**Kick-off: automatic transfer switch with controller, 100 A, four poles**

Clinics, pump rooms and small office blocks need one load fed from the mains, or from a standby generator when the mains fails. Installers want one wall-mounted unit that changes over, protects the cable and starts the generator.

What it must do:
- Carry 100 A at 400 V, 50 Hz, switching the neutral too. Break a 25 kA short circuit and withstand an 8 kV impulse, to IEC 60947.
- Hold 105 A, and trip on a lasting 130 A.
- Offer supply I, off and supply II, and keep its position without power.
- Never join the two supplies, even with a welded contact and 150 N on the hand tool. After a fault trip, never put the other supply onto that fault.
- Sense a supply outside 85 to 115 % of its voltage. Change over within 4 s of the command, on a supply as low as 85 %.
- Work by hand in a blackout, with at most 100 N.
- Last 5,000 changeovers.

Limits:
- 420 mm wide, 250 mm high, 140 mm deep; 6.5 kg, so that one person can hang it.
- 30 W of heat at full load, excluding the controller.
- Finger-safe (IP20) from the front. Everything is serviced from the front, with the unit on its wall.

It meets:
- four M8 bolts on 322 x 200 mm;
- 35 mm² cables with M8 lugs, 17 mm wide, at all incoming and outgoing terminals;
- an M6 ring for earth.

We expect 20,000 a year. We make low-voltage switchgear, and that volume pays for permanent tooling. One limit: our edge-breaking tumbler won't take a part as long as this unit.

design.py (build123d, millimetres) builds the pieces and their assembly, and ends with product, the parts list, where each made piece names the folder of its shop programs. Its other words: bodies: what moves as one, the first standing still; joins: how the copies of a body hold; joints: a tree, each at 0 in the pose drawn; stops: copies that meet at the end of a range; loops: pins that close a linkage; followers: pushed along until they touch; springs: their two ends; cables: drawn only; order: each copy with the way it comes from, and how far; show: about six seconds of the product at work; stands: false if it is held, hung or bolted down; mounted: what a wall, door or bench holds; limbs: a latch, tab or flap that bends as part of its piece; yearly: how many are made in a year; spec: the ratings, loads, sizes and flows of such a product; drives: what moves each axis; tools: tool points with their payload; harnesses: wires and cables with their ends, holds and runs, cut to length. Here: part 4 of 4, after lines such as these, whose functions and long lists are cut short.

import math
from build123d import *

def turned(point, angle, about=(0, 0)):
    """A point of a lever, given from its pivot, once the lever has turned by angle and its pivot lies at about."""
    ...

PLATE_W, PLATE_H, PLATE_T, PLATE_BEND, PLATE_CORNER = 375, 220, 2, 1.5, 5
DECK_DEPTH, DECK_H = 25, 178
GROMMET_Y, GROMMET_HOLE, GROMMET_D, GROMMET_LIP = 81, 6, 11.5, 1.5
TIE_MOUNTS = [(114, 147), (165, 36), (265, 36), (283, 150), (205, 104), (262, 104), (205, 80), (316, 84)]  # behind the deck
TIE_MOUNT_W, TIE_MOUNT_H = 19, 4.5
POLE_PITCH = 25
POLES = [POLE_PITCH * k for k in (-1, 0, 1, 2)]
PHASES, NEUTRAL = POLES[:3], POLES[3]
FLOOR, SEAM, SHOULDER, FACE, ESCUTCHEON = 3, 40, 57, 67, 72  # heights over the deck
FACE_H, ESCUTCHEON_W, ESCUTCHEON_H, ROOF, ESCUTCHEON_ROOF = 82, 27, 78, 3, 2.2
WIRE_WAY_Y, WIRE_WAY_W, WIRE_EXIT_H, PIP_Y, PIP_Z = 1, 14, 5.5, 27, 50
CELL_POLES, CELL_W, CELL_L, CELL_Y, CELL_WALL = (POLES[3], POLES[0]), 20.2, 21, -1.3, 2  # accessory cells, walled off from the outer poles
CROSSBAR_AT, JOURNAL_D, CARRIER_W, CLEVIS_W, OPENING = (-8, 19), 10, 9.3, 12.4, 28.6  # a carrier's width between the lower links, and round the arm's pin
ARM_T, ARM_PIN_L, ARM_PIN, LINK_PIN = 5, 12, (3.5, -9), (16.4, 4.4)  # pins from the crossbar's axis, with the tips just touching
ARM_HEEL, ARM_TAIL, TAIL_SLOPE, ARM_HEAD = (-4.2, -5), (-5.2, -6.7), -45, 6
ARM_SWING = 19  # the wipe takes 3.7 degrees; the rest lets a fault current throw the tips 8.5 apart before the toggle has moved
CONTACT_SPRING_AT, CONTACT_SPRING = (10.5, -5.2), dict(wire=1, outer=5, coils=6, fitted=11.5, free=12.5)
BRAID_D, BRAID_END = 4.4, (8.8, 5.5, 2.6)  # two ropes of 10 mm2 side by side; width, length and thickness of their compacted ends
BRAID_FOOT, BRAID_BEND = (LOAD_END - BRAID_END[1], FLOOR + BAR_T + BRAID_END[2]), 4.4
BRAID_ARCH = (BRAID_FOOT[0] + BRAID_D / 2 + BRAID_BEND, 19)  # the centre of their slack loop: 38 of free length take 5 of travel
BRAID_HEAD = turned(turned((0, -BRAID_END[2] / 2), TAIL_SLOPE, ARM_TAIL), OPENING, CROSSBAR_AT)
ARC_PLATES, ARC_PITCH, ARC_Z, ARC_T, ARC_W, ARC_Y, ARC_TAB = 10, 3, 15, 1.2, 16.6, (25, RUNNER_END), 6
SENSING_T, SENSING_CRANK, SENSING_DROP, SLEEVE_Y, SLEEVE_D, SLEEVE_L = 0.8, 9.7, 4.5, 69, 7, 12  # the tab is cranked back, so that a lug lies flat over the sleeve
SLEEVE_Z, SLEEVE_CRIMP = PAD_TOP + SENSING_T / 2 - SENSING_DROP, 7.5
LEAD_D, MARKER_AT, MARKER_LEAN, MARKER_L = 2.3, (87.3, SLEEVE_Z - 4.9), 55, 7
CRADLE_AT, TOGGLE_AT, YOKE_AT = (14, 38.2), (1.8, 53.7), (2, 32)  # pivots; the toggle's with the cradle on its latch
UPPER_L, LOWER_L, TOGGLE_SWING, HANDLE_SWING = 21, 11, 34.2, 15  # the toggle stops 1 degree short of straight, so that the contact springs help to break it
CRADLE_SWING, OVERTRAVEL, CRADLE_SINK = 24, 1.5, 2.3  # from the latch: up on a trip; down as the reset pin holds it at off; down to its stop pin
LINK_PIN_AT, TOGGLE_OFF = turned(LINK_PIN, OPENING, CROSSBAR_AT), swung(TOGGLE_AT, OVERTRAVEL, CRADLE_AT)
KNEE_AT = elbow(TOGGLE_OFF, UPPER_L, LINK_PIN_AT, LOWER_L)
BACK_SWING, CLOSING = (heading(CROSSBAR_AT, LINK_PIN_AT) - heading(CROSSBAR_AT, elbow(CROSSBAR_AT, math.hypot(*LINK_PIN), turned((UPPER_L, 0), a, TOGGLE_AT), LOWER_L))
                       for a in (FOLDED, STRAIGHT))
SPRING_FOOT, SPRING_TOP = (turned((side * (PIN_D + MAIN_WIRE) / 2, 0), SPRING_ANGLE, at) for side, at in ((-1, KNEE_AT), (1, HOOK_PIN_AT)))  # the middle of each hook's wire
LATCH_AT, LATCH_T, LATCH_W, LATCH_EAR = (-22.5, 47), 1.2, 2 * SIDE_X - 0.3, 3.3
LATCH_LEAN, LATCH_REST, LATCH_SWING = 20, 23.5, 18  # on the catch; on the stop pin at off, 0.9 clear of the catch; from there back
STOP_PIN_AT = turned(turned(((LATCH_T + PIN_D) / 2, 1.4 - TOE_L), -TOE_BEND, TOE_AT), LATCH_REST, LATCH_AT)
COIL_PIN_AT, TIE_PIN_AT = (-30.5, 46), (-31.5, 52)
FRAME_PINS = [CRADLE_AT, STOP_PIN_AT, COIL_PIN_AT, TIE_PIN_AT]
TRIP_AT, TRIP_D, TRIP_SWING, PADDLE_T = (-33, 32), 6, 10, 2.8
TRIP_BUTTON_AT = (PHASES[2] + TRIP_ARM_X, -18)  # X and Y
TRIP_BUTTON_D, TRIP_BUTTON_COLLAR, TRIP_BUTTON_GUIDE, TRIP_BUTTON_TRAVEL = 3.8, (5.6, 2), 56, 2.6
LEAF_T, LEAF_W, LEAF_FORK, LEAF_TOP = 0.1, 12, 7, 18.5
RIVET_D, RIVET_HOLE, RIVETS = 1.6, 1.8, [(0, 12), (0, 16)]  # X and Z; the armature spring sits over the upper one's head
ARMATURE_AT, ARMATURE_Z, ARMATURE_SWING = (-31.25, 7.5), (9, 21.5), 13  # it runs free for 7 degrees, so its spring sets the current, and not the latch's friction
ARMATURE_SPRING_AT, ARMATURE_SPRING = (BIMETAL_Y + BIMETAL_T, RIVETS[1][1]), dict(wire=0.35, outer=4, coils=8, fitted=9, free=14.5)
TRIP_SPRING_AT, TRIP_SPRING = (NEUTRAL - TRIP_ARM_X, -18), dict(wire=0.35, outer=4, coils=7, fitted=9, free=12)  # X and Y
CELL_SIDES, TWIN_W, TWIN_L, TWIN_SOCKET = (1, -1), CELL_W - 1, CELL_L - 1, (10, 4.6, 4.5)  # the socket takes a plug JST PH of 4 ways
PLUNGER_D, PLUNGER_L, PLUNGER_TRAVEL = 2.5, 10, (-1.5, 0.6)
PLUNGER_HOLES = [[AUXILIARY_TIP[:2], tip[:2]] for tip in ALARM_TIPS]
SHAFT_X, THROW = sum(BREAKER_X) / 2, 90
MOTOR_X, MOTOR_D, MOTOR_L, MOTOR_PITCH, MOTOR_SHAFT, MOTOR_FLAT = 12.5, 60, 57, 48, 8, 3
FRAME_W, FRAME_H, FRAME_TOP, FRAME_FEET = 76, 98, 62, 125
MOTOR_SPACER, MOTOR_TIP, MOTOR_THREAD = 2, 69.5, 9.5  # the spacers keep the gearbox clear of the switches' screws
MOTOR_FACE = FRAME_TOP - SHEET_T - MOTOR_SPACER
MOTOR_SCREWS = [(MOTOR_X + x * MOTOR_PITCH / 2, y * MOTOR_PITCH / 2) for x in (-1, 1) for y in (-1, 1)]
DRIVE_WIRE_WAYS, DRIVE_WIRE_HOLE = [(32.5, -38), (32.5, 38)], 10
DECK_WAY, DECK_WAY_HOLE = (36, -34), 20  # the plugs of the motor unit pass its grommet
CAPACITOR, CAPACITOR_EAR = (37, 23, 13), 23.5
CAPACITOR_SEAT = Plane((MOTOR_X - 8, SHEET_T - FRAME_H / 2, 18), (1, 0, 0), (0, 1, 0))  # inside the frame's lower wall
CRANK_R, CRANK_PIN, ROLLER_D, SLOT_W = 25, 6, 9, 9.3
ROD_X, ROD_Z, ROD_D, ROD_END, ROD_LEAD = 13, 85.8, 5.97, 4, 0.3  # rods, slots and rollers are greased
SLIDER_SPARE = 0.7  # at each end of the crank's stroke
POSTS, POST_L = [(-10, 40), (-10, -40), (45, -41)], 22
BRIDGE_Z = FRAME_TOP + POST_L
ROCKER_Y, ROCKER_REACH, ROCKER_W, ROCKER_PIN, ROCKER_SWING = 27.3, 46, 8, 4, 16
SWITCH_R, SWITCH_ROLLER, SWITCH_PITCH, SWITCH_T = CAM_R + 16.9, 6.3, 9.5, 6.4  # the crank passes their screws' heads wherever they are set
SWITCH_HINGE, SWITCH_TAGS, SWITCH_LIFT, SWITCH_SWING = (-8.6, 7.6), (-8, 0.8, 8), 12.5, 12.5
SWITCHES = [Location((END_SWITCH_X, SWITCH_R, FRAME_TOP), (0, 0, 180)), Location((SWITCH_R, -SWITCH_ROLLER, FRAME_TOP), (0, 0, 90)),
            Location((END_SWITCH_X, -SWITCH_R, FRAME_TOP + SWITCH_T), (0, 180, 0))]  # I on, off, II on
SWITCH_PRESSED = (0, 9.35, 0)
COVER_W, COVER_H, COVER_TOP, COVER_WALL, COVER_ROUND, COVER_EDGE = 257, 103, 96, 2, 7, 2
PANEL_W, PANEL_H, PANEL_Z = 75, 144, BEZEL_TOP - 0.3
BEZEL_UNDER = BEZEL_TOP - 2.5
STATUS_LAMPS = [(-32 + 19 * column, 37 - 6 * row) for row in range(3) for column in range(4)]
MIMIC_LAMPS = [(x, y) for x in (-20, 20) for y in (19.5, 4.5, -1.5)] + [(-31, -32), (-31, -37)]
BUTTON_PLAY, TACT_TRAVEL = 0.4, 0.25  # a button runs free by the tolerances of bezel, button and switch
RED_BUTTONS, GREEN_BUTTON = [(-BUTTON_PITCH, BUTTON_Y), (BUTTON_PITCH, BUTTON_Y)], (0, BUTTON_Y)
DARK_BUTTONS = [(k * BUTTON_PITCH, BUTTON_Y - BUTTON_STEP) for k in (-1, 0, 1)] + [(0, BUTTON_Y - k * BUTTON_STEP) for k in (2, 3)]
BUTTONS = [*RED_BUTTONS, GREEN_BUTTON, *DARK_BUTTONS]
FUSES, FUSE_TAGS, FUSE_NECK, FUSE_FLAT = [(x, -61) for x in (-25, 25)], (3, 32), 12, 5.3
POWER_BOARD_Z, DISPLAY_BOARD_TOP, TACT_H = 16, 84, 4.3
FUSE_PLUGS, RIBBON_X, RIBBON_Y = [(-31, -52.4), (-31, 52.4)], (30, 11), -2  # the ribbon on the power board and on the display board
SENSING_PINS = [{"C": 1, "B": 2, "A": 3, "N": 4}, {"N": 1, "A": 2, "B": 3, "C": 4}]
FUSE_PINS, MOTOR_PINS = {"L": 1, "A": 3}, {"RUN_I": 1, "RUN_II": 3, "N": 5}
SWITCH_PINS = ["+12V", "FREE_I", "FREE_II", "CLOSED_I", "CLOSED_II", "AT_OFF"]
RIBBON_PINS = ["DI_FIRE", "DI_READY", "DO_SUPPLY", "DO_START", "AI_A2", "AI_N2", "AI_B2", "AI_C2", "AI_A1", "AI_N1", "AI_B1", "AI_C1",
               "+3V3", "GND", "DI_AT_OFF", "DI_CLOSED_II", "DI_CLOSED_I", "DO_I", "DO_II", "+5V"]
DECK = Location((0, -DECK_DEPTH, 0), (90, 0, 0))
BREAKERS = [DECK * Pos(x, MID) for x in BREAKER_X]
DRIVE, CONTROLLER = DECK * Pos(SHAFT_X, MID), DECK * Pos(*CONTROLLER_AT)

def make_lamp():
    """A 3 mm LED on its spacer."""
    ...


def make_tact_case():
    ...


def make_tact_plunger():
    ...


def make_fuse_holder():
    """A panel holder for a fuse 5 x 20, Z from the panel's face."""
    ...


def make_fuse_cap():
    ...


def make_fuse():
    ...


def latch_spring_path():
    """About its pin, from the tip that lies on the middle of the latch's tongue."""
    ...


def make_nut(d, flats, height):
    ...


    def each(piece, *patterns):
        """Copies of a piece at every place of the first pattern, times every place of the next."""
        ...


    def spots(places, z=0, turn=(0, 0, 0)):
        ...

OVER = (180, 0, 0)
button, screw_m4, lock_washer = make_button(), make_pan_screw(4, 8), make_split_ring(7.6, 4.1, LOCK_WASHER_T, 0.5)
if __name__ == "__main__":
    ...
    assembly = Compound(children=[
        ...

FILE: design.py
        *each(make_lamp(), CONTROLLER, spots(STATUS_LAMPS + MIMIC_LAMPS, DISPLAY_BOARD_TOP)),  # Lamp
        *each(make_tact_case(), CONTROLLER, spots(BUTTONS, DISPLAY_BOARD_TOP)),  # Tact case
        *each(make_tact_plunger(), CONTROLLER, spots(BUTTONS, DISPLAY_BOARD_TOP)),  # Tact plunger
        *each(button, CONTROLLER, spots(RED_BUTTONS, BEZEL_UNDER)),  # Red button
        *each(button, CONTROLLER, spots([GREEN_BUTTON], BEZEL_UNDER)),  # Green button
        *each(button, CONTROLLER, spots(DARK_BUTTONS, BEZEL_UNDER)),  # Dark button
        *each(make_fuse_holder(), CONTROLLER, spots(FUSES, PANEL_Z)),  # Fuse holder
        *each(make_nut(12, 14, 3), CONTROLLER, spots(FUSES, BEZEL_UNDER, OVER)),  # Fuse holder nut
        *each(make_fuse(), CONTROLLER, spots(FUSES, PANEL_Z - 22)),  # Fuse
        *each(make_fuse_cap(), CONTROLLER, spots(FUSES, PANEL_Z, (0, 0, 60))),  # Fuse cap
    ])


# The product

FRONT, BACK, UP, DOWN, LEFT, RIGHT = [0, -1, 0], [0, 1, 0], [0, 0, 1], [0, 0, -1], [-1, 0, 0], [1, 0, 0]
SIDES, SENSES = ("I", "II"), (1, -1)
SHAFT_SPEED, SNAP_SHUT, SNAP_OPEN = 60, 81, 47  # degrees a second; the shaft's angles at which a main spring throws its toggle
TOGGLE_PLAY = 0.1  # degrees between the open toggle and its stop
SLIDERS = ("Left slider-1", "Right slider-1")
COLOURS = ("Yellow", "Green", "Red", "Blue")
GREY, ZINC = "#74777f plastic", "zinc steel"
STRONG = "structural steel S355"  # as micro-alloyed strip for cold forming, HC380LA
PIN_STEEL = "case-hardening steel 16MnCr5"
MOTOR = "reversible synchronous gear motor 60 mm, 230 V 14 W, 10 rpm, 2.5 N m"
SWITCH = "roller-lever changeover microswitch, case 20 x 10 x 6.4, gold contacts 0.1 A 30 V, solder tags"
TWIN_SWITCH = "auxiliary and alarm switch cassette for a breaker's right or left cell: two microswitches with insulating plungers and return springs, 0.2 N, gold contacts 0.1 A 30 V, socket JST PH 4"
TWIN_CASES = ("Right twin switch case-1", "Left twin switch case-1")
TACT = "tact push switch with return dome, 6 x 6, 4.3 high, 1.6 N"


def point(frame, *at):
    return [round(v, 3) for v in (frame * Pos(*at)).position]


def names(piece, count, unit=0):
    """The copies of a piece in one unit (a breaker, a pole) that has count of them."""
    return [f"{piece}-{unit * count + k + 1}" for k in range(count)]


def made(name, material, finish, **more):
    return {name: {"folder": name.lower().replace(" ", "_"), "material": material, "finish": finish, **more}}


def bought(name, what, material=None, finish=None, grams=None, **more):
    return {name: {"bought": what, **({"material": material, "finish": finish, "grams": grams} if material else {}), **more}}


def tapped(d, pitch, places, top, bottom, male=False):
    return [{"male": male, "d": d, "pitch": pitch, "from": [*p, top], "to": [*p, bottom]} for p in places]


def put(copies, way=None, travel=40):
    return {"put": [copies] if isinstance(copies, str) else copies, **({"from": way, "travel": travel} if way else {})}


def led(copies, *moves):
    """Put in along several straight moves, each a way and a length, from its place outward."""
    return {**put(copies), "path": [[length * v for v in way] for way, length in moves]}


def from_both_sides(pair):
    return [led(copy, (way, 4), (FRONT, 60)) for copy, way in zip(pair, (LEFT, RIGHT))]


def group(name, *steps):
    return {"group": name, "steps": list(steps)}


def joint(name, kind, on, at, axis, span, **more):
    return {"name": name, "type": kind, "on": on, "moves": name, "at": at, "axis": axis, "range": span, **more}


BUTTON_NAMES = names("Red button", 2) + names("Green button", 1) + names("Dark button", 5)
LAMP_NAMES = names("Lamp", len(STATUS_LAMPS + MIMIC_LAMPS))

pieces = {
    **made("Base plate", "steel DC01", "#6b6e75 paint"),
    **made("Motor frame", "steel DC01", "#6b6e75 paint"),
    **made("Front cover", "PC-ABS V0", GREY),
    **made("Front label", "PET", "#62677b plastic"),
    **made("Warning label", "PET", "#d8c020 plastic"),
    **made("Seal label", "PET", "white plastic"),
    **made("Key clip", "PC-ABS V0", "#c0143c plastic"),
    **made("Hand key", "steel C45", "#6b6e75 paint"),
    **made("Dial", "PC-ABS V0", GREY),
    **made("Off flag", "PET", "#3f8f58 plastic", folder="flag"),
    **made("On flag", "PET", "#c0143c plastic", folder="flag"),
    **made("Drive disc", "sintered steel", "blackened steel"),
    **made("Socket crank", "sintered stainless steel", "stainless steel"),
    **made("Crank roller", "sintered steel", "steel"),
    **made("Left slider", STRONG, ZINC),
    **made("Right slider", STRONG, ZINC),
    **made("Rod bracket", "steel DC01", ZINC),
    **made("Guide rod", "steel C45", "nickel-plated"),
    **made("Bridge", STRONG, ZINC),
    **made("Interlock rocker", STRONG, ZINC),
    **made("Rocker pin", "cold-heading steel C10C", ZINC),
    **made("Switch nut", "steel DC01", ZINC),
    **made("Breaker base", "BMC", "#303033 plastic"),
    **made("Breaker cover", "BMC", "#777b87 plastic"),
    **made("Cell lid", "PC V0", "#777b87 plastic"),
    **made("Back film", "aramid paper", "white plastic"),
    **made("Line bar", "copper ETP", "silver-plated"),
    **made("Load bar", "nickel silver", "silver-plated"),
    **made("Neutral bar", "copper ETP", "silver-plated"),
    **made("Sensing tab", "brass C260", "tin-plated"),
    **made("Fixed tip", "silver contact AgSnO2", "silver-plated"),
    **made("Moving tip", "silver contact AgSnO2", "silver-plated"),
    **made("Contact arm", "copper ETP", "copper"),
    **made("Contact spring", "spring steel", "steel"),
    **made("Crossbar", "BMC", "#7a3b2a plastic"),
    **made("Arc plate", "steel DC01", ZINC),
    **made("Arc cheek", "melamine", "#d8cdb0 plastic"),
    **made("Vent plate", "vulcanised fibre", "black plastic"),
    **made("Side plate", STRONG, ZINC),
    **made("Left side plate", STRONG, ZINC),
    **made("Cradle", STRONG, "blackened steel"),
    **made("Upper link", STRONG, "blackened steel"),
    **made("Lower link", STRONG, "blackened steel"),
    **made("Toggle stud", PIN_STEEL, "steel", set=True),
    **made("Yoke stud", PIN_STEEL, "steel", set=True),
    **made("Kicker stud", PIN_STEEL, "steel", set=True),
    **made("Latch stud", PIN_STEEL, "steel", set=True),
    **made("Frame pin", PIN_STEEL, "steel", set=True),
    **made("Knee pin", PIN_STEEL, "steel"),
    **made("Link pin", PIN_STEEL, "steel"),
    **made("Reset pin", "bearing steel 100Cr6", "steel"),  # hardened right through: on welded contacts it bears 640 MPa
    **made("Handle yoke", STRONG, ZINC),
    **made("Breaker handle", "PA6-GF30 V0", "black plastic"),
    **made("Main spring", "spring steel", "steel"),
    **made("Trip bar", "BMC", "#d8cdb0 plastic"),
    **made("Catch", "steel C45", "blackened steel"),
    **made("Latch", "steel DC01", "blackened steel"),
    **made("Latch spring", "spring steel", "steel"),
    **made("Trip button", "PA6-GF30 V0", "#c0143c plastic"),
    **made("Trip spring", "spring steel", "steel"),
    **made("Bimetal", "bimetal strip steel", "steel"),
    **made("Magnet yoke", "steel DC01", "nickel-plated"),
    **made("Armature", "steel DC01", ZINC),
    **made("Armature leaf", "stainless spring steel 301", "stainless steel", flexible=True),
    **made("Armature spring", "spring steel", "steel"),
    **made("Controller case", "PC-ABS V0", "#6b707e plastic"),
    **made("Controller bezel", "PC-ABS V0", "#6b707e plastic"),
    **made("Panel overlay", "PET", "#585f72 plastic"),
    **made("Display mask", "PC-ABS V0", "#2a2a2e plastic"),
    **made("Red button", "PC-ABS V0", "#c0143c plastic", folder="button"),
    **made("Green button", "PC-ABS V0", "#3fa862 plastic", folder="button"),
    **made("Dark button", "PC-ABS V0", "#2a2a2e plastic", folder="button"),
    **made("Power board", "FR4", "green plastic"),
    **made("Display board", "FR4", "green plastic"),
    **bought("Motor case", MOTOR, "steel", ZINC, 480, threads=tapped(4, 0.7, MOTOR_SCREWS, 0, -8)),
    **bought("Motor shaft", MOTOR, "steel", "steel", 8, threads=tapped(4, 0.7, [(0, 0)], MOTOR_TIP - MOTOR_FACE, MOTOR_TIP - MOTOR_FACE - MOTOR_THREAD)),
    **bought("Motor capacitor", "motor run capacitor 0.68 uF 450 V, 37 x 23 x 13, solder tags", "PP", "black plastic", 15),
    **bought("Switch case", SWITCH, "pbt", "black plastic", 1.6),
    **bought("Switch lever", SWITCH, "stainless steel 301", "stainless steel", 0.25),

    **bought("Right twin switch case", TWIN_SWITCH, "pbt", "black plastic", 8),
    **bought("Left twin switch case", TWIN_SWITCH, "pbt", "black plastic", 8),
    **bought("Auxiliary switch plunger", TWIN_SWITCH, "pbt", "white plastic", 0.07),
    **bought("Alarm switch plunger", TWIN_SWITCH, "pbt", "white plastic", 0.07),
    **bought("Blanking plug", "blanking plug for a 4 mm hole, 1.6 mm panel", "silicone", "black rubber", 0.06),
    **bought("Bush", "flanged plain bush 14 x 16 x 4, flange 22, plastic", "acetal (POM)", "dark grey plastic", 0.6),
    **bought("Guide bush", "flanged composite bush 6 x 8 x 4, flange 12", "mild steel strip with sintered bronze and PTFE lining", "tin-plated steel", 1.1),
    **bought("Motor spacer", "round spacer M4 x 2, bore 4.3, outside 8, steel", "steel", ZINC, 0.6),
    **bought("Post", "brass hexagon pillar M4, male-female, 22 long", "brass", "brass", 7,
             threads=tapped(4, 0.7, [(0, 0)], 0, -8, True) + tapped(4, 0.7, [(0, 0)], POST_L, POST_L - 8)),
    **bought("Braid", "compacted end of a flexible link: two ropes of 10 mm2, copper strands 0.07, 38 free between the ends", "copper", "copper", 1.1),
    **bought("Lead grommet", "membrane grommet for a 6 mm hole, grips one lead, 2 mm panel", "silicone", "#d6d6d8 plastic", 0.3),
    **bought("Drive grommet", "rubber grommet for a 10 mm hole, 10 x 7.5, 2 mm panel", "rubber", "black rubber", 0.4),
    **bought("Deck grommet", "rubber grommet for a 20 mm hole, 20 x 17.5, 2 mm panel", "rubber", "black rubber", 0.8),
    **bought("Wire marker", "wire marker sleeve 3.8 x 2 x 7", "PVC", "white plastic", 0.08),
    **bought("Tie mount", "adhesive cable tie mount 19 x 19", "PA6", "white plastic", 0.8),
    **{name: entry for colour, finish in zip(COLOURS, ("#ecd01c", "#45c4ae", "#b5183a", "#2462c0"))
       for name, entry in bought(f"{colour} receptacle", f"push-on receptacle 4.8 x 0.8 in a {colour.lower()} sleeve", "brass", f"{finish} plastic", 0.7).items()},
    **bought("Display", "LED display, three digits of seven segments, 33 x 19.5, 2 V 10 mA", "epoxy", "#5c5c60 plastic", 5, inside="#a4a4a8 plastic"),
    **bought("Lamp", "LED 3 mm on a spacer, 2 V 20 mA", "epoxy", "#b8b8bc plastic", 0.15),
    **bought("Tact case", TACT, "PA6", "black plastic", 0.25),
    **bought("Tact plunger", TACT, "PA6", "black plastic", 0.03),
    **bought("Fuse holder", "panel fuse holder 5 x 20, 250 V 10 A", "bakelite", "#252527 plastic", 4,
             threads=tapped(12, 1, [(0, 0)], 0, -10, True) + tapped(9.5, 1, [(0, 0)], 2.5, -4)),
    **bought("Fuse holder nut", "panel nut M12 x 1", "PA6", "black plastic", 0.3, threads=tapped(12, 1, [(0, 0)], 0, 3)),
    **bought("Fuse cap", "slotted screw cap for a fuse holder 5 x 20", "bakelite", "#303033 plastic", 1, threads=tapped(9.5, 1, [(0, 0)], 2, -4, True)),
    **bought("Fuse", "ceramic fuse 5 x 20, T 2 A 250 V", "ceramic", "white plastic", 1),
    **bought("Breaker screw", "breaker mounting screw M4 x 65, pan head, cross recess", "steel", ZINC, 6, threads=tapped(4, 0.7, [(0, 0)], -40, -65, True)),
    **bought("Cover screw", "low pan head screw M4 x 8, head 8 x 2, cross recess", "steel", ZINC, 1.2, threads=tapped(4, 0.7, [(0, 0)], 0, -8, True)),
    **bought("Terminal spring washer", "spring lock washer M8, DIN 127 B, 8.1 x 14.8 x 2", "spring steel", ZINC, 1.8),
    **bought("Earth spring washer", "spring lock washer M6, DIN 127 B, 6.1 x 11.8 x 1.6", "spring steel", ZINC, 0.9),
    **{name: entry for place in ("Frame", "Motor", "Bracket", "Bridge")
       for name, entry in bought(f"{place} spring washer", "spring lock washer M4, DIN 127 B, 4.1 x 7.6 x 0.9", "spring steel", ZINC, 0.2).items()},
    **{name: {"bought": size, "finish": ZINC} for name, size in {
        "Clinch nut": "CLINCH M4", "Earth nut": "CLINCH M6", "Earth screw": "ISO7045 M6x12", "Earth washer": "ISO7089 M6", "Case screw": "TAPPING 2.9x32", "Bar screw": "ISO10642 M3x8",
        "Terminal screw": "ISO7380 M8x20", "Terminal nut": "ISO4032 M8", "Terminal washer": "ISO7089 M8", "Setting screw": "ISO4026 M3x8",
        "Arm pin": "ISO2338 3x12", "Hook pin": "ISO2338 3x8", "Foot screw": "ISO10642 M3x5", "Lid screw": "TAPPING 2.9x8", "Capacitor nut": "ISO10511 M4",
        "Crank pin": "ISO2338 6x14", "Disc screw": "ISO10642 M4x10", "Switch screw": "ISO7045 M2x10", "Post nut": "ISO10511 M4",
        "Frame screw": "ISO7045 M4x8", "Motor screw": "ISO7045 M4x10", "Capacitor screw": "ISO7045 M4x10", "Bridge screw": "ISO7045 M4x8",
        "Controller screw": "ISO7045 M4x8", "Board screw": "TAPPING 2.9x8", "Rocker clip": "DIN6799 3.2",
        "Armature rivet": "RIVET 1.6x2.1"}.items()},
}

bodies = {
    "frame": ["Base plate-1"],
    "shaft": ["Motor shaft-1", "Drive disc-1", "Disc screw-1", "Crank pin-1", *names("Crank roller", 2), "Socket crank-1", "Dial-1", "Off flag-1", *names("On flag", 2)],  # the rollers also turn on their pin
    "rocker": ["Interlock rocker-1"],
}
joins = [
    *[[nut, "Base plate-1", "press"] for nut in [*names("Clinch nut", 8), "Earth nut-1"]],
    *[[grommet, "Base plate-1", "snap"] for grommet in names("Lead grommet", 8) + ["Deck grommet-1"]],
    *[[grommet, "Motor frame-1", "snap"] for grommet in names("Drive grommet", 2)],
    *[[mount, "Base plate-1", "glue"] for mount in names("Tie mount", len(TIE_MOUNTS))],
    ["Warning label-1", "Motor frame-1", "glue"], ["Front label-1", "Front cover-1", "glue"], ["Key clip-1", "Front cover-1", "weld"], ["Hand key-1", "Key clip-1", "snap"],
    ["Crank pin-1", "Drive disc-1", "press"], ["Bush-1", "Bridge-1", "press"], ["Rocker clip-1", "Rocker pin-1", "snap"],
    ["Dial-1", "Socket crank-1", "press"],  # a keyed push fit under the cover
    ["Disc screw-1", "Motor shaft-1", "glue"], *[[screw, f"Switch nut-{k + 1}", "glue"] for k in range(3) for screw in names("Switch screw", 2, k)],  # thread locker
    *[[flag, "Dial-1", "glue"] for flag in ["Off flag-1", *names("On flag", 2)]],
    ["Controller bezel-1", "Controller case-1", "snap"], ["Display mask-1", "Controller bezel-1", "glue"], ["Panel overlay-1", "Controller bezel-1", "glue"],
    *[[part, "Display board-1", "solder"] for part in names("Display", 2) + LAMP_NAMES + names("Tact case", 8)],
]
joints = [
    joint("shaft", "hinge", "frame", point(DRIVE, 0, 0, BRIDGE_Z), FRONT, [-THROW, THROW]),  # +90 is supply I on, -90 supply II on
]
stops = [{"joint": "shaft", "at": end, "between": ["Socket crank-1", "Bridge-1"]} for end in (-THROW, THROW)]
loops, followers, springs, limbs, cables, order = [], [], [], [], [], []
latch_wire = latch_spring_path()

for b, (side, frame) in enumerate(zip(SIDES, BREAKERS)):
    def one(piece):
        return f"{piece}-{b + 1}"

    def two(piece):
        return names(piece, 2, b)

    def four(piece):
        return names(piece, 4, b)

    def three(piece):
        return names(piece, 3, b)

    slide, handle, cradle, upper, lower, contacts, latch, trip_bar, test, auxiliary, alarm = (
        f"{body} {side}" for body in ("slider", "handle", "cradle", "toggle", "lower link", "contacts", "latch", "trip bar", "trip button", "auxiliary", "alarm"))
    side_plates, plungers = [one("Left side plate"), one("Side plate")], [one("Auxiliary switch plunger"), one("Alarm switch plunger")]
    cradle_pin, stop_pin = (four("Frame pin")[FRAME_PINS.index(at)] for at in (CRADLE_AT, STOP_PIN_AT))
    plate_studs = [list(studs) for studs in zip(two("Yoke stud"), two("Kicker stud"), two("Latch stud"))]
    setting_plugs, cell_plugs = three("Blanking plug"), names("Blanking plug", 2, len(PHASES) + b)
    bodies |= {
        slide: [SLIDERS[b], *four("Guide bush")],
        handle: [one("Handle yoke"), one("Breaker handle"), one("Reset pin"), one("Hook pin")],
        cradle: [one("Cradle")],
        upper: [*two("Upper link"), one("Knee pin"), *two("Toggle stud")],
        lower: [*two("Lower link"), one("Link pin")],
        contacts: [one("Crossbar")],
        latch: [one("Latch")],
        trip_bar: [one("Trip bar"), one("Catch")],
        test: [one("Trip button")],
        auxiliary: plungers[:1],
        alarm: plungers[1:],
    }
    joints += [
        joint(slide, "slide", "frame", point(frame, ROD_X, 0, ROD_Z), UP, [-SLIDER_SPARE, CRANK_R + SLIDER_SPARE]),
        joint(handle, "hinge", "frame", point(frame, 0, *YOKE_AT), LEFT, [0, 2 * HANDLE_SWING + 0.7]),
        joint(trip_bar, "hinge", "frame", point(frame, 0, *TRIP_AT), LEFT, [0, TRIP_SWING]),
        joint(test, "slide", "frame", point(frame, *TRIP_BUTTON_AT, FACE - ROOF), BACK, [0, TRIP_BUTTON_TRAVEL]),
        joint(latch, "hinge", "frame", point(frame, 0, *LATCH_AT), LEFT, [0, LATCH_SWING]),
        joint(cradle, "hinge", "frame", point(frame, 0, *CRADLE_AT), LEFT, [OVERTRAVEL - CRADLE_SINK, OVERTRAVEL + CRADLE_SWING]),
        joint(upper, "hinge", cradle, point(frame, 0, *TOGGLE_OFF), RIGHT, [-TOGGLE_PLAY, TOGGLE_SWING], after={"shaft": SENSES[b] * THROW}),  # the main spring throws it from stop to stop
        joint(contacts, "hinge", "frame", point(frame, 0, *CROSSBAR_AT), LEFT, [round(BACK_SWING, 2), round(CLOSING + 0.5, 1)]),
        joint(lower, "hinge", upper, point(frame, 0, *KNEE_AT), LEFT, [-1, 100]),
        *[joint(name, "slide", "frame", point(frame, CELL_POLES[b] + x, y, SEAM), FRONT, list(PLUNGER_TRAVEL)) for name, (x, y) in zip((auxiliary, alarm), PLUNGER_HOLES[b])],
    ]
    loops += [{"between": [lower, contacts], "at": point(frame, 0, *LINK_PIN_AT), "axis": RIGHT}]
    followers += [
        {"joint": slide, "between": [SLIDERS[b], one("Crank roller")], "pushed": True},
        {"joint": handle, "between": [one("Breaker handle"), SLIDERS[b]], "pushed": True},  # past the snap the main spring draws it ahead
        {"joint": trip_bar, "between": [one("Trip bar"), one("Trip button"), *three("Armature")], "toward": -1},  # a hot bimetal turns it too
        {"joint": latch, "between": [one("Latch"), one("Cradle"), stop_pin], "toward": -1},  # the cradle pushes it onto the catch, and past it on a trip
        {"joint": cradle, "between": [one("Cradle"), one("Latch"), one("Reset pin")], "toward": 1},
        {"joint": auxiliary, "between": [plungers[0], one("Crossbar")], "toward": -1},
        {"joint": alarm, "between": [plungers[1], one("Trip bar")], "toward": -1},
    ]
    stops += [
        {"joint": slide, "at": CRANK_R + SLIDER_SPARE, "between": [four("Guide bush")[-1], two("Rod bracket")[0]]},
        {"joint": slide, "at": -SLIDER_SPARE, "between": [four("Guide bush")[0], two("Rod bracket")[1]]},
        {"joint": trip_bar, "at": TRIP_SWING, "between": [one("Trip bar"), one("Breaker base")]},
        {"joint": cradle, "at": OVERTRAVEL - CRADLE_SINK, "between": [one("Cradle"), stop_pin]},
        {"joint": upper, "at": -TOGGLE_PLAY, "between": [two("Lower link")[0], one("Cradle")]},
        {"joint": upper, "at": TOGGLE_SWING, "between": [two("Upper link")[0], cradle_pin]},
        {"joint": contacts, "at": round(BACK_SWING, 2), "between": [one("Crossbar"), one("Breaker base")]},
        {"joint": test, "at": 0, "between": [one("Trip button"), one("Breaker cover")]},
    ]
    springs += [
        {"copy": one("Main spring"), "from": [upper, point(frame, 0, *SPRING_FOOT)], "to": [handle, point(frame, 0, *SPRING_TOP)]},
        {"copy": one("Latch spring"), "from": [latch, point(frame * Pos(0, *COIL_PIN_AT), *latch_wire @ 0)], "to": ["frame", point(frame * Pos(0, *COIL_PIN_AT), *latch_wire @ 1)]},
        {"copy": one("Trip spring"), "from": ["frame", point(frame, *TRIP_SPRING_AT, TRIP_AT[1] - TRIP_SPRING["fitted"])], "to": [trip_bar, point(frame, *TRIP_SPRING_AT, TRIP_AT[1])]},
    ]
    joins += [
        [one("Back film"), one("Breaker base"), "glue"], [one("Seal label"), one("Breaker base"), "glue"], [one("Trip bar"), one("Catch"), "overmould"],
        [one("Breaker handle"), one("Handle yoke"), "press"],  # a push fit under the cover
        [one("Reset pin"), one("Handle yoke"), "press"], *[[plug, one("Breaker cover"), "snap"] for plug in setting_plugs + cell_plugs],
        *[[bush, SLIDERS[b], "press"] for bush in four("Guide bush")],
        *[[screw, strip, "glue"] for screw, strip in zip(three("Setting screw"), three("Bimetal"))],  # sealed with lacquer once calibrated
        *[[pin, plate, "stake"] for pin in four("Frame pin") for plate in side_plates],
        *[[stud, part, "stake"] for stud, part in zip(two("Toggle stud"), two("Upper link"))],
        *[[stud, plate, "stake"] for studs, plate in zip(plate_studs, side_plates) for stud in studs],
        *[[screw, side_plates[k // 2], "glue"] for k, screw in enumerate(four("Foot screw"))],  # thread locker
        *[[one("Knee pin"), part, "press"] for part in two("Upper link")], *[[one("Link pin"), part, "press"] for part in two("Lower link")],
    ]
    for k, x in enumerate(POLES):
        n, t = 4 * b + k + 1, 3 * b + k + 1
        arm, plates, cheeks = f"arm {n}", names("Arc plate", ARC_PLATES, n - 1), names("Arc cheek", 2, n - 1)
        outgoing = f"Load bar-{t}" if x in PHASES else one("Neutral bar")
        braid_foot, braid_head = names("Braid", 2, n - 1)
        seats = [turned((CONTACT_SPRING_AT[0], CONTACT_SPRING_AT[1] + z), OPENING, CROSSBAR_AT) for z in (0, CONTACT_SPRING["fitted"])]
        bodies[arm] = [f"Contact arm-{n}", f"Moving tip-{n}", f"Arm pin-{n}", braid_head]
        joints += [joint(arm, "hinge", contacts, point(frame, x, *turned(ARM_PIN, OPENING, CROSSBAR_AT)), RIGHT, [0, ARM_SWING])]
        followers += [{"joint": arm, "between": [f"Moving tip-{n}", f"Fixed tip-{n}"], "toward": -1}]
        springs += [{"copy": f"Contact spring-{n}", "from": [arm, point(frame, x, *seats[0])], "to": [contacts, point(frame, x, *seats[1])]}]
        way = [("frame", (BRAID_ARCH[0] - BRAID_BEND, BRAID_FOOT[1]), 90), *[("frame", turned((BRAID_BEND, 0), a, BRAID_ARCH), a - 90) for a in (180, 90, 10)],
               (arm, BRAID_HEAD, TAIL_SLOPE + OPENING)]
        cables += [{"d": BRAID_D, "finish": "copper", "through": [[body, point(frame, x + aside, *at), point(Rot(angle, 0, 0), *UP)] for body, at, angle in way]}
                   for aside in (-BRAID_D / 2, BRAID_D / 2)]
        joins += [
            [f"Fixed tip-{n}", f"Line bar-{n}", "braze"], [f"Moving tip-{n}", f"Contact arm-{n}", "braze"],  # by resistance, not in a furnace
            [f"Arm pin-{n}", f"Contact arm-{n}", "press"],
            [braid_foot, outgoing, "solder"], [braid_head, f"Contact arm-{n}", "solder"],  # resistance brazed
            *[[screw, bar, "glue"] for screw, bar in zip(names("Bar screw", 2, n - 1), (f"Line bar-{n}", outgoing))],  # thread locker
            [one(f"{COLOURS[k]} receptacle"), f"Sensing tab-{n}", "press"],  # pushed on, and held by its own spring
            *[[plate, cheek, "press"] for plate in plates for cheek in cheeks],  # a push fit: the chamber's walls keep the cheeks on
        ]
        order += [
            group(f"line bar {n}", put(f"Line bar-{n}"), put(f"Fixed tip-{n}", FRONT)),
            group(arm, put(f"Contact arm-{n}"), put(f"Moving tip-{n}", BACK), put(braid_head, BACK)),
            group(f"chute {n}", put(cheeks[0]), put(plates, RIGHT), put(cheeks[1], RIGHT)),
        ]
        release = []
        if x in PHASES:
            armature, rivets = f"armature {t}", names("Armature rivet", len(RIVETS), t - 1)
            limbs += [{"name": armature, "of": f"Armature leaf-{t}", "with": [f"Armature-{t}", *rivets], "at": point(frame, x, *ARMATURE_AT), "axis": RIGHT, "range": [0, ARMATURE_SWING],
                       "box": [[-LEAF_W, ARMATURE_AT[0] - 1, ARMATURE_AT[1]], [LEAF_W, ARMATURE_AT[0] + 1, ARMATURE_Z[1]]]}]
            stops += [{"joint": armature, "at": ARMATURE_SWING, "between": [f"Armature-{t}", f"Magnet yoke-{t}"]}]
            (y, z), length = ARMATURE_SPRING_AT, ARMATURE_SPRING["fitted"]
            springs += [{"copy": f"Armature spring-{t}", "from": ["frame", point(frame, x, y, z)], "to": [armature, point(frame, x, y + length, z)]}]
            joins += [[f"{part}-{t}", outgoing, "solder"] for part in ("Bimetal", "Magnet yoke", "Armature leaf")]  # resistance welded
            order += [group(armature, put(f"Armature leaf-{t}"), put(f"Armature-{t}", UP), put(rivets, DOWN))]
            release = [put(f"Bimetal-{t}", UP), put(f"Magnet yoke-{t}", DOWN), put(f"@{armature}", FRONT, 50), put(f"Armature spring-{t}", FRONT)]
        order += [group(f"load bar {n}", put(outgoing), *release, put(braid_foot, FRONT))]
    numbers = range(4 * b + 1, 4 * b + 5)
    order += [
        *[group(f"{hand} {name} {side}", put(part), put(stud, way)) for name, parts, studs in (("link", two("Upper link"), two("Toggle stud")), ("plate", side_plates, plate_studs))
          for hand, part, stud, way in zip(("left", "right"), parts, studs, (RIGHT, LEFT))],
        group(trip_bar, put(one("Catch")), put(one("Trip bar"), DOWN)),  # moulded round it
        group(contacts, put(one("Crossbar")), put(four("Contact spring"), point(Rot(OPENING, 0, 0), *BACK)),
              *[put(f"@arm {n}", point(Rot(OPENING, 0, 0), *BACK)) for n in numbers], led(four("Arm pin"), (RIGHT, POLE_PITCH / 2), (BACK, 30)),
              put(one("Link pin"), LEFT, 50), *from_both_sides(two("Lower link")), put(one("Knee pin"), LEFT, 50), put(one("Cradle"), FRONT),
              *from_both_sides([f"@left link {side}", f"@right link {side}"]), put(one("Main spring"), FRONT), put(one("Handle yoke"), FRONT, 50),
              led(one("Hook pin"), (point(Rot(HANDLE_SWING, 0, 0), *FRONT), 1), (RIGHT, 30)),  # the spring is hooked up last
              put(one("Reset pin"), LEFT, 50), led(f"@left plate {side}", (LEFT, 4.4), (FRONT, 21.2), (DOWN, 60)), led(one("Latch"), (RIGHT, 1.7), (DOWN, 40)), put(one("Latch spring"), DOWN),
              put(four("Frame pin"), RIGHT, 60), led(f"@right plate {side}", (RIGHT, 4.4), (FRONT, 21.2), (DOWN, 60)),
              put(one("Breaker handle"), point(Rot(HANDLE_SWING, 0, 0), *FRONT)), put(f"@{trip_bar}", DOWN),
              *[put(f"@load bar {n}", BACK, 50) for n in numbers], put(three("Setting screw"), DOWN)),
        group(f"breaker cover {side}", put(one("Breaker cover")), put(one("Trip button"), BACK), put(cell_plugs, FRONT)),
        group(f"breaker {side}", put(one("Breaker base")), put(names("Terminal nut", 8, b), FRONT),
              *[put(f"@line bar {n}", FRONT, 50) for n in numbers], put(one("Trip spring"), FRONT), put(f"@{contacts}", FRONT, 70),
              put(names("Bar screw", 8, b) + four("Foot screw"), BACK), put(one("Back film"), BACK), *[put(f"@chute {n}", FRONT, 90) for n in numbers], put(four("Vent plate"), FRONT, 70),
              put(four("Sensing tab"), FRONT, 70), *[put(names(f"Terminal {part}", 8, b), FRONT, 80) for part in ("washer", "spring washer", "screw")],
              put(f"@breaker cover {side}", FRONT, 70), put(four("Case screw"), FRONT, 60), put(setting_plugs, DOWN), put(one("Seal label"), LEFT),  # calibrated before the plugs go in
              put([TWIN_CASES[b], *plungers], FRONT), put(two("Cell lid"), FRONT), put(four("Lid screw"), FRONT),
              put([one(f"{colour} receptacle") for colour in COLOURS], UP)),
        group(slide, put(SLIDERS[b]), put(four("Guide bush")[:2], DOWN), put(four("Guide bush")[2:], UP), put(two("Guide rod"), UP, 110),
              put(two("Rod bracket")[0], UP), put(two("Rod bracket")[1], DOWN)),
    ]

joints += [joint("rocker", "hinge", "frame", point(DRIVE, 0, ROCKER_Y, BRIDGE_Z - 1), FRONT, [-ROCKER_SWING, ROCKER_SWING])]
followers += [{"joint": "rocker", "between": ["Interlock rocker-1", *SLIDERS], "pushed": True}]
for k, (name, place) in enumerate(zip(("switch I", "switch off", "switch II"), SWITCHES)):
    bodies[name] = [f"Switch lever-{k + 1}"]
    pressed = SWITCH_PRESSED[k]
    joints += [joint(name, "hinge", "frame", point(DRIVE * place, *SWITCH_HINGE, SWITCH_T / 2), FRONT if k == 2 else BACK, [-pressed, SWITCH_SWING - pressed])]
    followers += [{"joint": name, "between": [f"Switch lever-{k + 1}", "Drive disc-1"], "toward": -1}]
for k, (copy, at) in enumerate(zip(BUTTON_NAMES, BUTTONS)):
    name, switch, plunger = f"button {k + 1}", f"plunger {k + 1}", f"Tact plunger-{k + 1}"
    bodies |= {name: [copy], switch: [plunger]}
    joints += [joint(name, "slide", "frame", point(CONTROLLER, *at, BEZEL_UNDER), BACK, [0, BUTTON_PLAY + TACT_TRAVEL]),
               joint(switch, "slide", "frame", point(CONTROLLER, *at, DISPLAY_BOARD_TOP + 3), BACK, [0, TACT_TRAVEL])]
    followers += [{"joint": switch, "between": [plunger, copy], "toward": -1}]
    stops += [{"joint": name, "at": 0, "between": [copy, "Controller bezel-1"]}, {"joint": name, "at": BUTTON_PLAY + TACT_TRAVEL, "between": [copy, plunger]},
              {"joint": switch, "at": TACT_TRAVEL, "between": [plunger, f"Tact case-{k + 1}"]}]

order += [
    group("disc", put("Drive disc-1"), put("Crank pin-1", FRONT)),
    group("motor unit", put("Motor frame-1"), put(names("Drive grommet", 2), FRONT), put("Warning label-1", UP), put(names("Post", 3), FRONT), put(names("Post nut", 3), BACK, 80),
          *[put([f"Switch case-{k}", f"Switch lever-{k}"], FRONT) for k in (1, 2, 3)], put(names("Switch nut", 3), BACK, 80), put(names("Switch screw", 6), FRONT),
          put("Motor capacitor-1", BACK), put("Capacitor screw-1", DOWN), put("Capacitor nut-1", UP),
          put(names("Motor spacer", 4), BACK, 80), put(["Motor case-1", "Motor shaft-1"], BACK, 80), put(names("Motor spring washer", 4), FRONT), put(names("Motor screw", 4), FRONT),
          put("@disc", FRONT), put("Disc screw-1", FRONT)),
    group("bridge", put("Bridge-1"), put(["Bush-1", "Interlock rocker-1"], BACK), put("Rocker pin-1", BACK), put("Rocker clip-1", UP)),
    group("dial", put("Dial-1"), put(["Off flag-1", *names("On flag", 2)], FRONT)),
    group("cover", put("Front cover-1"), put("Key clip-1", RIGHT), put("Front label-1", FRONT)),
    group("display board", put("Display board-1"), put(names("Display", 2) + LAMP_NAMES, FRONT), put(names("Tact case", 8) + names("Tact plunger", 8), FRONT)),
    group("bezel", put("Controller bezel-1"), put("Display mask-1", FRONT), put("Panel overlay-1", FRONT), put(names("Fuse holder", 2), FRONT), put(names("Fuse holder nut", 2), BACK, 60),
          put(BUTTON_NAMES, BACK, 60), put("@display board", BACK, 60), put(names("Board screw", 10)[4:], BACK, 60)),
    put("Base plate-1"), put([*names("Clinch nut", 8), "Earth nut-1", *names("Tie mount", len(TIE_MOUNTS))], BACK), put(names("Lead grommet", 8) + ["Deck grommet-1"], FRONT),
    put("Earth washer-1", FRONT), put("Earth spring washer-1", FRONT), put("Earth screw-1", FRONT),
    put("@motor unit", FRONT), put(names("Frame spring washer", 4), FRONT, 100), put(names("Frame screw", 4), FRONT, 100),
    put("@breaker I", FRONT, 100), put("@breaker II", FRONT, 100),
    put("Crank roller-1", FRONT), put("@slider I", FRONT), put("Crank roller-2", FRONT), put("@slider II", FRONT),
    put(names("Bracket spring washer", 8), FRONT), put(names("Breaker screw", 8), FRONT, 100),
    put("Socket crank-1", FRONT), put("@bridge", FRONT), put(names("Bridge spring washer", 3), FRONT), put(names("Bridge screw", 3), FRONT), put("@dial", FRONT),
    put("@cover", FRONT, 50), put(names("Cover screw", 4)[0::2], UP, 70), put(names("Cover screw", 4)[1::2], DOWN, 70), led("Hand key-1", (RIGHT, 14), (FRONT, 40)),
    put("Controller case-1", FRONT, 100), put("Power board-1", FRONT, 100), put(names("Board screw", 4), FRONT, 100), put(names("Controller screw", 4), FRONT, 110),
    put("@bezel", FRONT, 60), put(names("Fuse", 2), FRONT), put(names("Fuse cap", 2), FRONT), put(names("Wire marker", 8), UP),
]


def plug(k, **more):
    """On the back of the power board. Each lead has slack, so that the controller lifts off with its plugs, and they are pulled from the front."""
    return {"board": "Power board-1", "ref": f"J{k}", "out": BACK, **more}


def behind(x, y, depth=15):
    return point(DECK, x, y, -depth)


def ties(*numbers):
    return {f"t{k}": {"tie": f"Tie mount-{k}", "at": behind(*TIE_MOUNTS[k - 1], PLATE_T + TIE_MOUNT_H + 2.5), "along": RIGHT} for k in numbers}


def service_loop(tie, length, *places):
    """From a plug to its first tie, laid flat between deck and wall."""
    return {"via": ["plug", length, *[behind(*at) for at in places], tie], "cover": "sleeve", "dressed": True}


def sensing_harness(b, holds, runs):
    frame, first = BREAKERS[b], next(iter(holds))
    ends, wires = {"plug": plug(b + 1, by="pluggable 7.62 4", keyed="by coding pins")}, []
    for k, (x, pole, colour, length) in enumerate(zip(POLES, "ABCN", COLOURS, (116, 95, 76, 72))):
        n = 4 * b + k + 1
        ends[pole] = {"on": f"Sensing tab-{n}", "drawn": f"{colour} receptacle-{b + 1}", "by": "spade 4.8", "at": point(frame, x, SLEEVE_Y + SLEEVE_L, SLEEVE_Z), "out": UP,
                      "fitted_in_place": True}
        holds[f"g{pole}"] = {"by": f"Lead grommet-{n}", "at": point(frame, x, GROMMET_Y, -PLATE_T / 2), "along": BACK}
        holds[f"m{pole}"] = {"by": f"Wire marker-{n}", "at": point(frame, x, *MARKER_AT), "along": point(Rot(-MARKER_LEAN, 0, 0), *UP)}
        way = [pole, 8.4, f"m{pole}", 18.5, f"g{pole}", length, point(frame, x + (-7 if x == NEUTRAL else 4), GROMMET_Y - 10, -11), first]
        runs += [{"via": way, "cover": f"{colour.lower()} sleeve"}]  # unfused, so insulated twice
        wires += [[f"{pole}{b + 1}", f"{pole}.1", f"plug.{SENSING_PINS[b][pole]}", f"0.5 mm2 {colour.lower()}", 0.1]]
    return {"name": f"Sensing {SIDES[b]}", "ends": ends, "holds": holds, "runs": runs, "wires": wires}


def in_drive(*place):
    return point(DRIVE, *place)


def motor_harness():
    (x, y), (length, height, thickness) = DECK_WAY, CAPACITOR
    ends = {"plug": plug(3, after="Controller screw-1"),
            "motor": {"on": "Motor case-1", "by": "lead", "at": in_drive(MOTOR_X, -(MOTOR_D - 1) / 2, 32), "out": DOWN, "row": RIGHT, "pitch": 2},
            "capacitor": {"on": "Motor capacitor-1", "by": "solder", "at": point(DRIVE * CAPACITOR_SEAT.location, -length / 4, -height / 2, thickness / 2), "out": FRONT, "row": RIGHT, "pitch": 8}}
    holds = {**ties(5, 6), "y": {"at": in_drive(x - 3, y + 2, 22), "along": FRONT}}
    runs = [service_loop("t6", 106, (307, 114, 17), (322, 122, 14), (312, 134, 12), (290, 126, 10), (282, 105, 9)),
            {"via": ["t6", 58, "t5", 80, in_drive(x - 3, y + 3, -8), "y"], "cover": "sleeve"}, ["y", 50, "capacitor"], ["y", 28, "motor"]]
    wires = [("N", f"plug.{MOTOR_PINS['N']}", "motor.1", "blue")]
    for k, (net, colour) in enumerate((("RUN_I", "red"), ("RUN_II", "black")), 1):
        wires += [(net, f"plug.{MOTOR_PINS[net]}", f"capacitor.{k}", colour), (net, f"capacitor.{k}", f"motor.{k + 1}", colour)]
    return {"name": "Motor", "after": "@motor unit", "ends": ends, "holds": holds, "runs": runs, "wires": [[*wire, f"AWG22 {colour}", 0.1] for *wire, colour in wires]}


def drive_harness():
    (x, y), (lower, upper) = DECK_WAY, DRIVE_WIRE_WAYS
    ends = {"plug": plug(8, after="Controller screw-1")}
    for k, (name, place) in enumerate(zip(("I", "off", "II"), SWITCHES)):
        tags = {pin: in_drive(*point(place, along, -8, 0)[:2], FRAME_TOP + SWITCH_T - 1.6) for pin, along in zip(("COM", "NO", "NC"), SWITCH_TAGS)}
        ends[name] = {"on": f"Switch case-{k + 1}", "by": "solder", "at": tags["NO"], "out": [0.87, -0.5, 0], "pins": tags}
    holds = {**ties(7, 8), "y": {"at": in_drive(x + 5, y - 4, 25), "along": FRONT}}
    runs = [service_loop("t8", 119, (358, 72, 14), (362, 112, 12), (342, 112, 10), (338, 85, 9)), {"via": ["t8", 113, "t7", 72, in_drive(x + 3, y - 3, -8), "y"], "cover": "sleeve"},
            ["y", 145, in_drive(47, -15, 30), in_drive(47, 20, 30), in_drive(*upper, 50), in_drive(*upper, FRAME_TOP + 2), in_drive(25, 42, 73), "I"],
            ["y", 75, in_drive(*lower, FRAME_TOP - 4), in_drive(*lower, FRAME_TOP + 2), in_drive(25, -42, 73), "II"],
            ["y", 85, in_drive(*lower, FRAME_TOP - 4), in_drive(*lower, FRAME_TOP + 2), in_drive(40, -32, 69), in_drive(49, -22, 69), "off"]]
    to_plug = {net: f"plug.{k}" for k, net in enumerate(SWITCH_PINS, 1)}
    wires = [("+12V", *pair, "brown") for pair in ((to_plug["+12V"], "I.COM"), ("I.COM", "II.COM"), ("II.COM", "off.COM"))] + [("AT_OFF", to_plug["AT_OFF"], "off.NO", "grey")]
    for k, (side, frame, way, length, leads) in enumerate(zip(SIDES, BREAKERS, (RIGHT, LEFT), (130, 70), ([(-22, -20, 40), (-15, -40, 50), (20, -40, 50)], [(47, -15, 48)]))):
        socket = point(frame, CELL_POLES[k] + CELL_SIDES[k] * TWIN_W / 2, WIRE_WAY_Y, SEAM + WIRE_EXIT_H / 2)  # 1 and 2: auxiliary switch; 3 and 4: alarm switch
        own, other = f"aux{side}", f"aux{SIDES[1 - k]}"
        ends[own] = {"on": TWIN_CASES[k], "by": "JST PH 4", "at": socket, "out": way, "row": UP, "keyed": "each lead reaches its own breaker only"}
        runs += [[own, length, *[in_drive(*at) for at in leads], "y"]]
        wires += [(f"SHORT_OF_{side}", f"{side}.NC", f"{other}.3", "orange"), (f"FREE_{side}", f"{other}.4", to_plug[f"FREE_{side}"], "pink"),
                  (f"AT_{side}", f"{side}.NO", f"{own}.1", "violet"), (f"CLOSED_{side}", f"{own}.2", to_plug[f"CLOSED_{side}"], "white")]
    return {"name": "Drive", "after": "@motor unit", "ends": ends, "holds": holds, "runs": runs, "wires": [[*wire, f"AWG24 {colour}", 0.05] for *wire, colour in wires]}


def fuse_harness(n, ref, length, *leads):
    x, y = FUSES[n - 1]
    tags = {tag: point(CONTROLLER, x + side * FUSE_TAGS[0], y, PANEL_Z - FUSE_TAGS[1]) for tag, side in (("A", -1), ("L", 1))}
    ends = {"plug": {"board": "Power board-1", "ref": ref, "out": FRONT, "keyed": "either fuse serves either supply"},
            "fuse": {"on": f"Fuse holder-{n}", "by": "solder", "at": tags["A"], "out": BACK, "pins": tags}}
    run = {"via": ["plug", length, *[point(CONTROLLER, *at) for at in leads], "fuse"], "cover": "sleeve"}
    wires = [[f"{tag}{n}", f"plug.{FUSE_PINS[tag]}", f"fuse.{tag}", f"0.5 mm2 {colour}", 0.1] for tag, colour in (("A", "yellow"), ("L", "brown"))]
    return {"name": f"Fuse {SIDES[n - 1]}", "after": "Controller screw-1", "ends": ends, "runs": [run], "wires": wires}


def ribbon():
    ends = {"power": {"board": "Power board-1", "ref": "J5", "out": FRONT, "exit": LEFT}, "display": {"board": "Display board-1", "ref": "J1", "out": BACK, "exit": RIGHT}}
    run = ["power", 112, point(CONTROLLER, 2, RIBBON_Y, 42), point(CONTROLLER, 33, RIBBON_Y, 58), "display"]
    return {"name": "Ribbon", "after": "Controller screw-1", "ends": ends, "runs": [run], "cables": [{"kind": f"ribbon {len(RIBBON_PINS)}-way", "from": "power", "to": "display", "amps": 0.2}]}


# Supplies: I and II, each 3 x 400 V + N, 50 Hz, 100 A, on the upper terminals of its breaker; the installer links the lower ones to the load.
# Sensing: A, B, C and N of each supply reach the power board by the harnesses "Sensing I" and "Sensing II".
# Control: 230 V, 0.1 A from phase A of each supply, by the harnesses "Fuse I" and "Fuse II" through a T 2 A fuse.
# Electronics: 12 V, 0.2 A from an isolating module on each supply, PS1 and PS2, which meet on their safe side only; 5 V from there by the "Ribbon"
# to the display board, with the measured voltages and the relays' commands.
# User's signals on the plug J6: generator start (break contact of K4, which is held in while the mains is good), alarm (K5),
# and a 24 V fire input that sends the drive to off.
# Motor: 230 V, 0.07 A by the harness "Motor". K1 or K6 joins it to one supply, and only while it runs; K2 or K3 feeds one winding, the capacitor the other.
# Position: the harness "Drive" takes 12 V to the switches I, off and II at all times. Their make contacts return to the processor,
# those of I and II in series with their breaker's auxiliary switch, so the signal drops when it trips.
# Limits and lock-out: the coils of K2 and K3 are fed through the break contact of their limit switch and the other breaker's alarm switch,
# so after a trip the motor can't close onto the fault until the hand key has reset it at off.
harnesses = [
    sensing_harness(0, ties(1, 2, 3), [{"via": ["t1", 145, behind(140, 92, 9), "t2", 102, "t3"], "cover": "sleeve"}, service_loop("t3", 126, (316, 52, 18), (340, 55, 14), (340, 35, 10))]),
    sensing_harness(1, ties(4), [service_loop("t4", 119, (316, 171, 18), (345, 171, 14), (345, 150, 10))]),
    motor_harness(),
    drive_harness(),
    fuse_harness(1, "J4", 100, (-20, -25, 55), (-12, -48, 40)),
    fuse_harness(2, "J7", 175, (-25, 10, 62), (-4, -40, 44)),
    ribbon(),
]


def on_and_off(b):
    """The motor runs to one supply and back; at each dead centre the main spring throws the toggle."""
    poses = [(0, 0), (SNAP_SHUT, 0), (SNAP_SHUT + 3, TOGGLE_SWING), (THROW, TOGGLE_SWING), (SNAP_OPEN + 3, TOGGLE_SWING), (SNAP_OPEN, 0), (0, 0)]
    return [{"move": {"shaft": SENSES[b] * end, f"toggle {SIDES[b]}": toggle, f"toggle {SIDES[1 - b]}": 0}, "seconds": abs(end - start) / SHAFT_SPEED, "steady": True}
            for (start, _), (end, toggle) in zip(poses, poses[1:])]

product = {
    "name": "Automatic transfer switch with controller, four poles, 100 A",
    "yearly": 20000,
    "pieces": pieces, "bodies": bodies, "joins": joins, "joints": joints, "stops": stops, "loops": loops,
    "followers": followers, "springs": springs, "limbs": limbs, "cables": cables, "harnesses": harnesses, "order": order,
    "drives": [{"joint": "shaft", "by": ["Motor case-1", "Motor shaft-1"], "rated": 2.5, "peak": 3, "speed": SHAFT_SPEED, "brake": False}],
    "show": [{"light": True, "seconds": 0.5}, *on_and_off(0), *on_and_off(1)],
    "stands": False, "mounted": ["Base plate-1"],
    "spec": {
        "size": [PLATE_W, DECK_DEPTH + COVER_TOP, PLATE_H],
        "grams": 5800,
        # A pole opens 16 mm between the tips, and leaves 10.6 of air by way of the arc plates; it wipes 2.1 and presses with 7.8 N; a phase loses 6.8 W. Its bimetal is set to trip at 118 A; its armature trips near 1000 A.
        # With friction, closing takes 30 N at the slider and 1.2 N m at the shaft, opening 22 N and 0.8 N m.
        "volts": 400, "amps": 100, "hz": 50, "watts_lost": 24, "cooling": "AN",
        "ka": 25, "bil_kv": 8,  # the ratings of this class of breaker; type tests have yet to confirm them
        "ip": "IP20",  # from the front only: the terminals are open toward their cables
        "mates": [["Line bar-1", "lug M8"], ["Load bar-1", "lug M8"], ["Line bar-8", "lug M8"], ["Neutral bar-2", "lug M8"], ["Fuse-1", "fuse 5x20"]],
        "loads": [{"on": "Line bar-1", "newtons": 190, "way": UP}, {"on": "Neutral bar-2", "newtons": 190, "way": DOWN},  # the pull on a 35 mm2 cable, IEC 60947-1
                  {"joint": "shaft", "newton_metres": 10.5}],  # 150 N on the hand key
        "swap": {"pull": FRONT, "grip": "Fuse cap-1", "live": False, "tools": True},
        "work": [{"drive": "shaft", "by": "motor", "out": f"slider {side}", "travel": CRANK_R, "newtons": 50, "rated": 2500} for side in SIDES],
    },
}
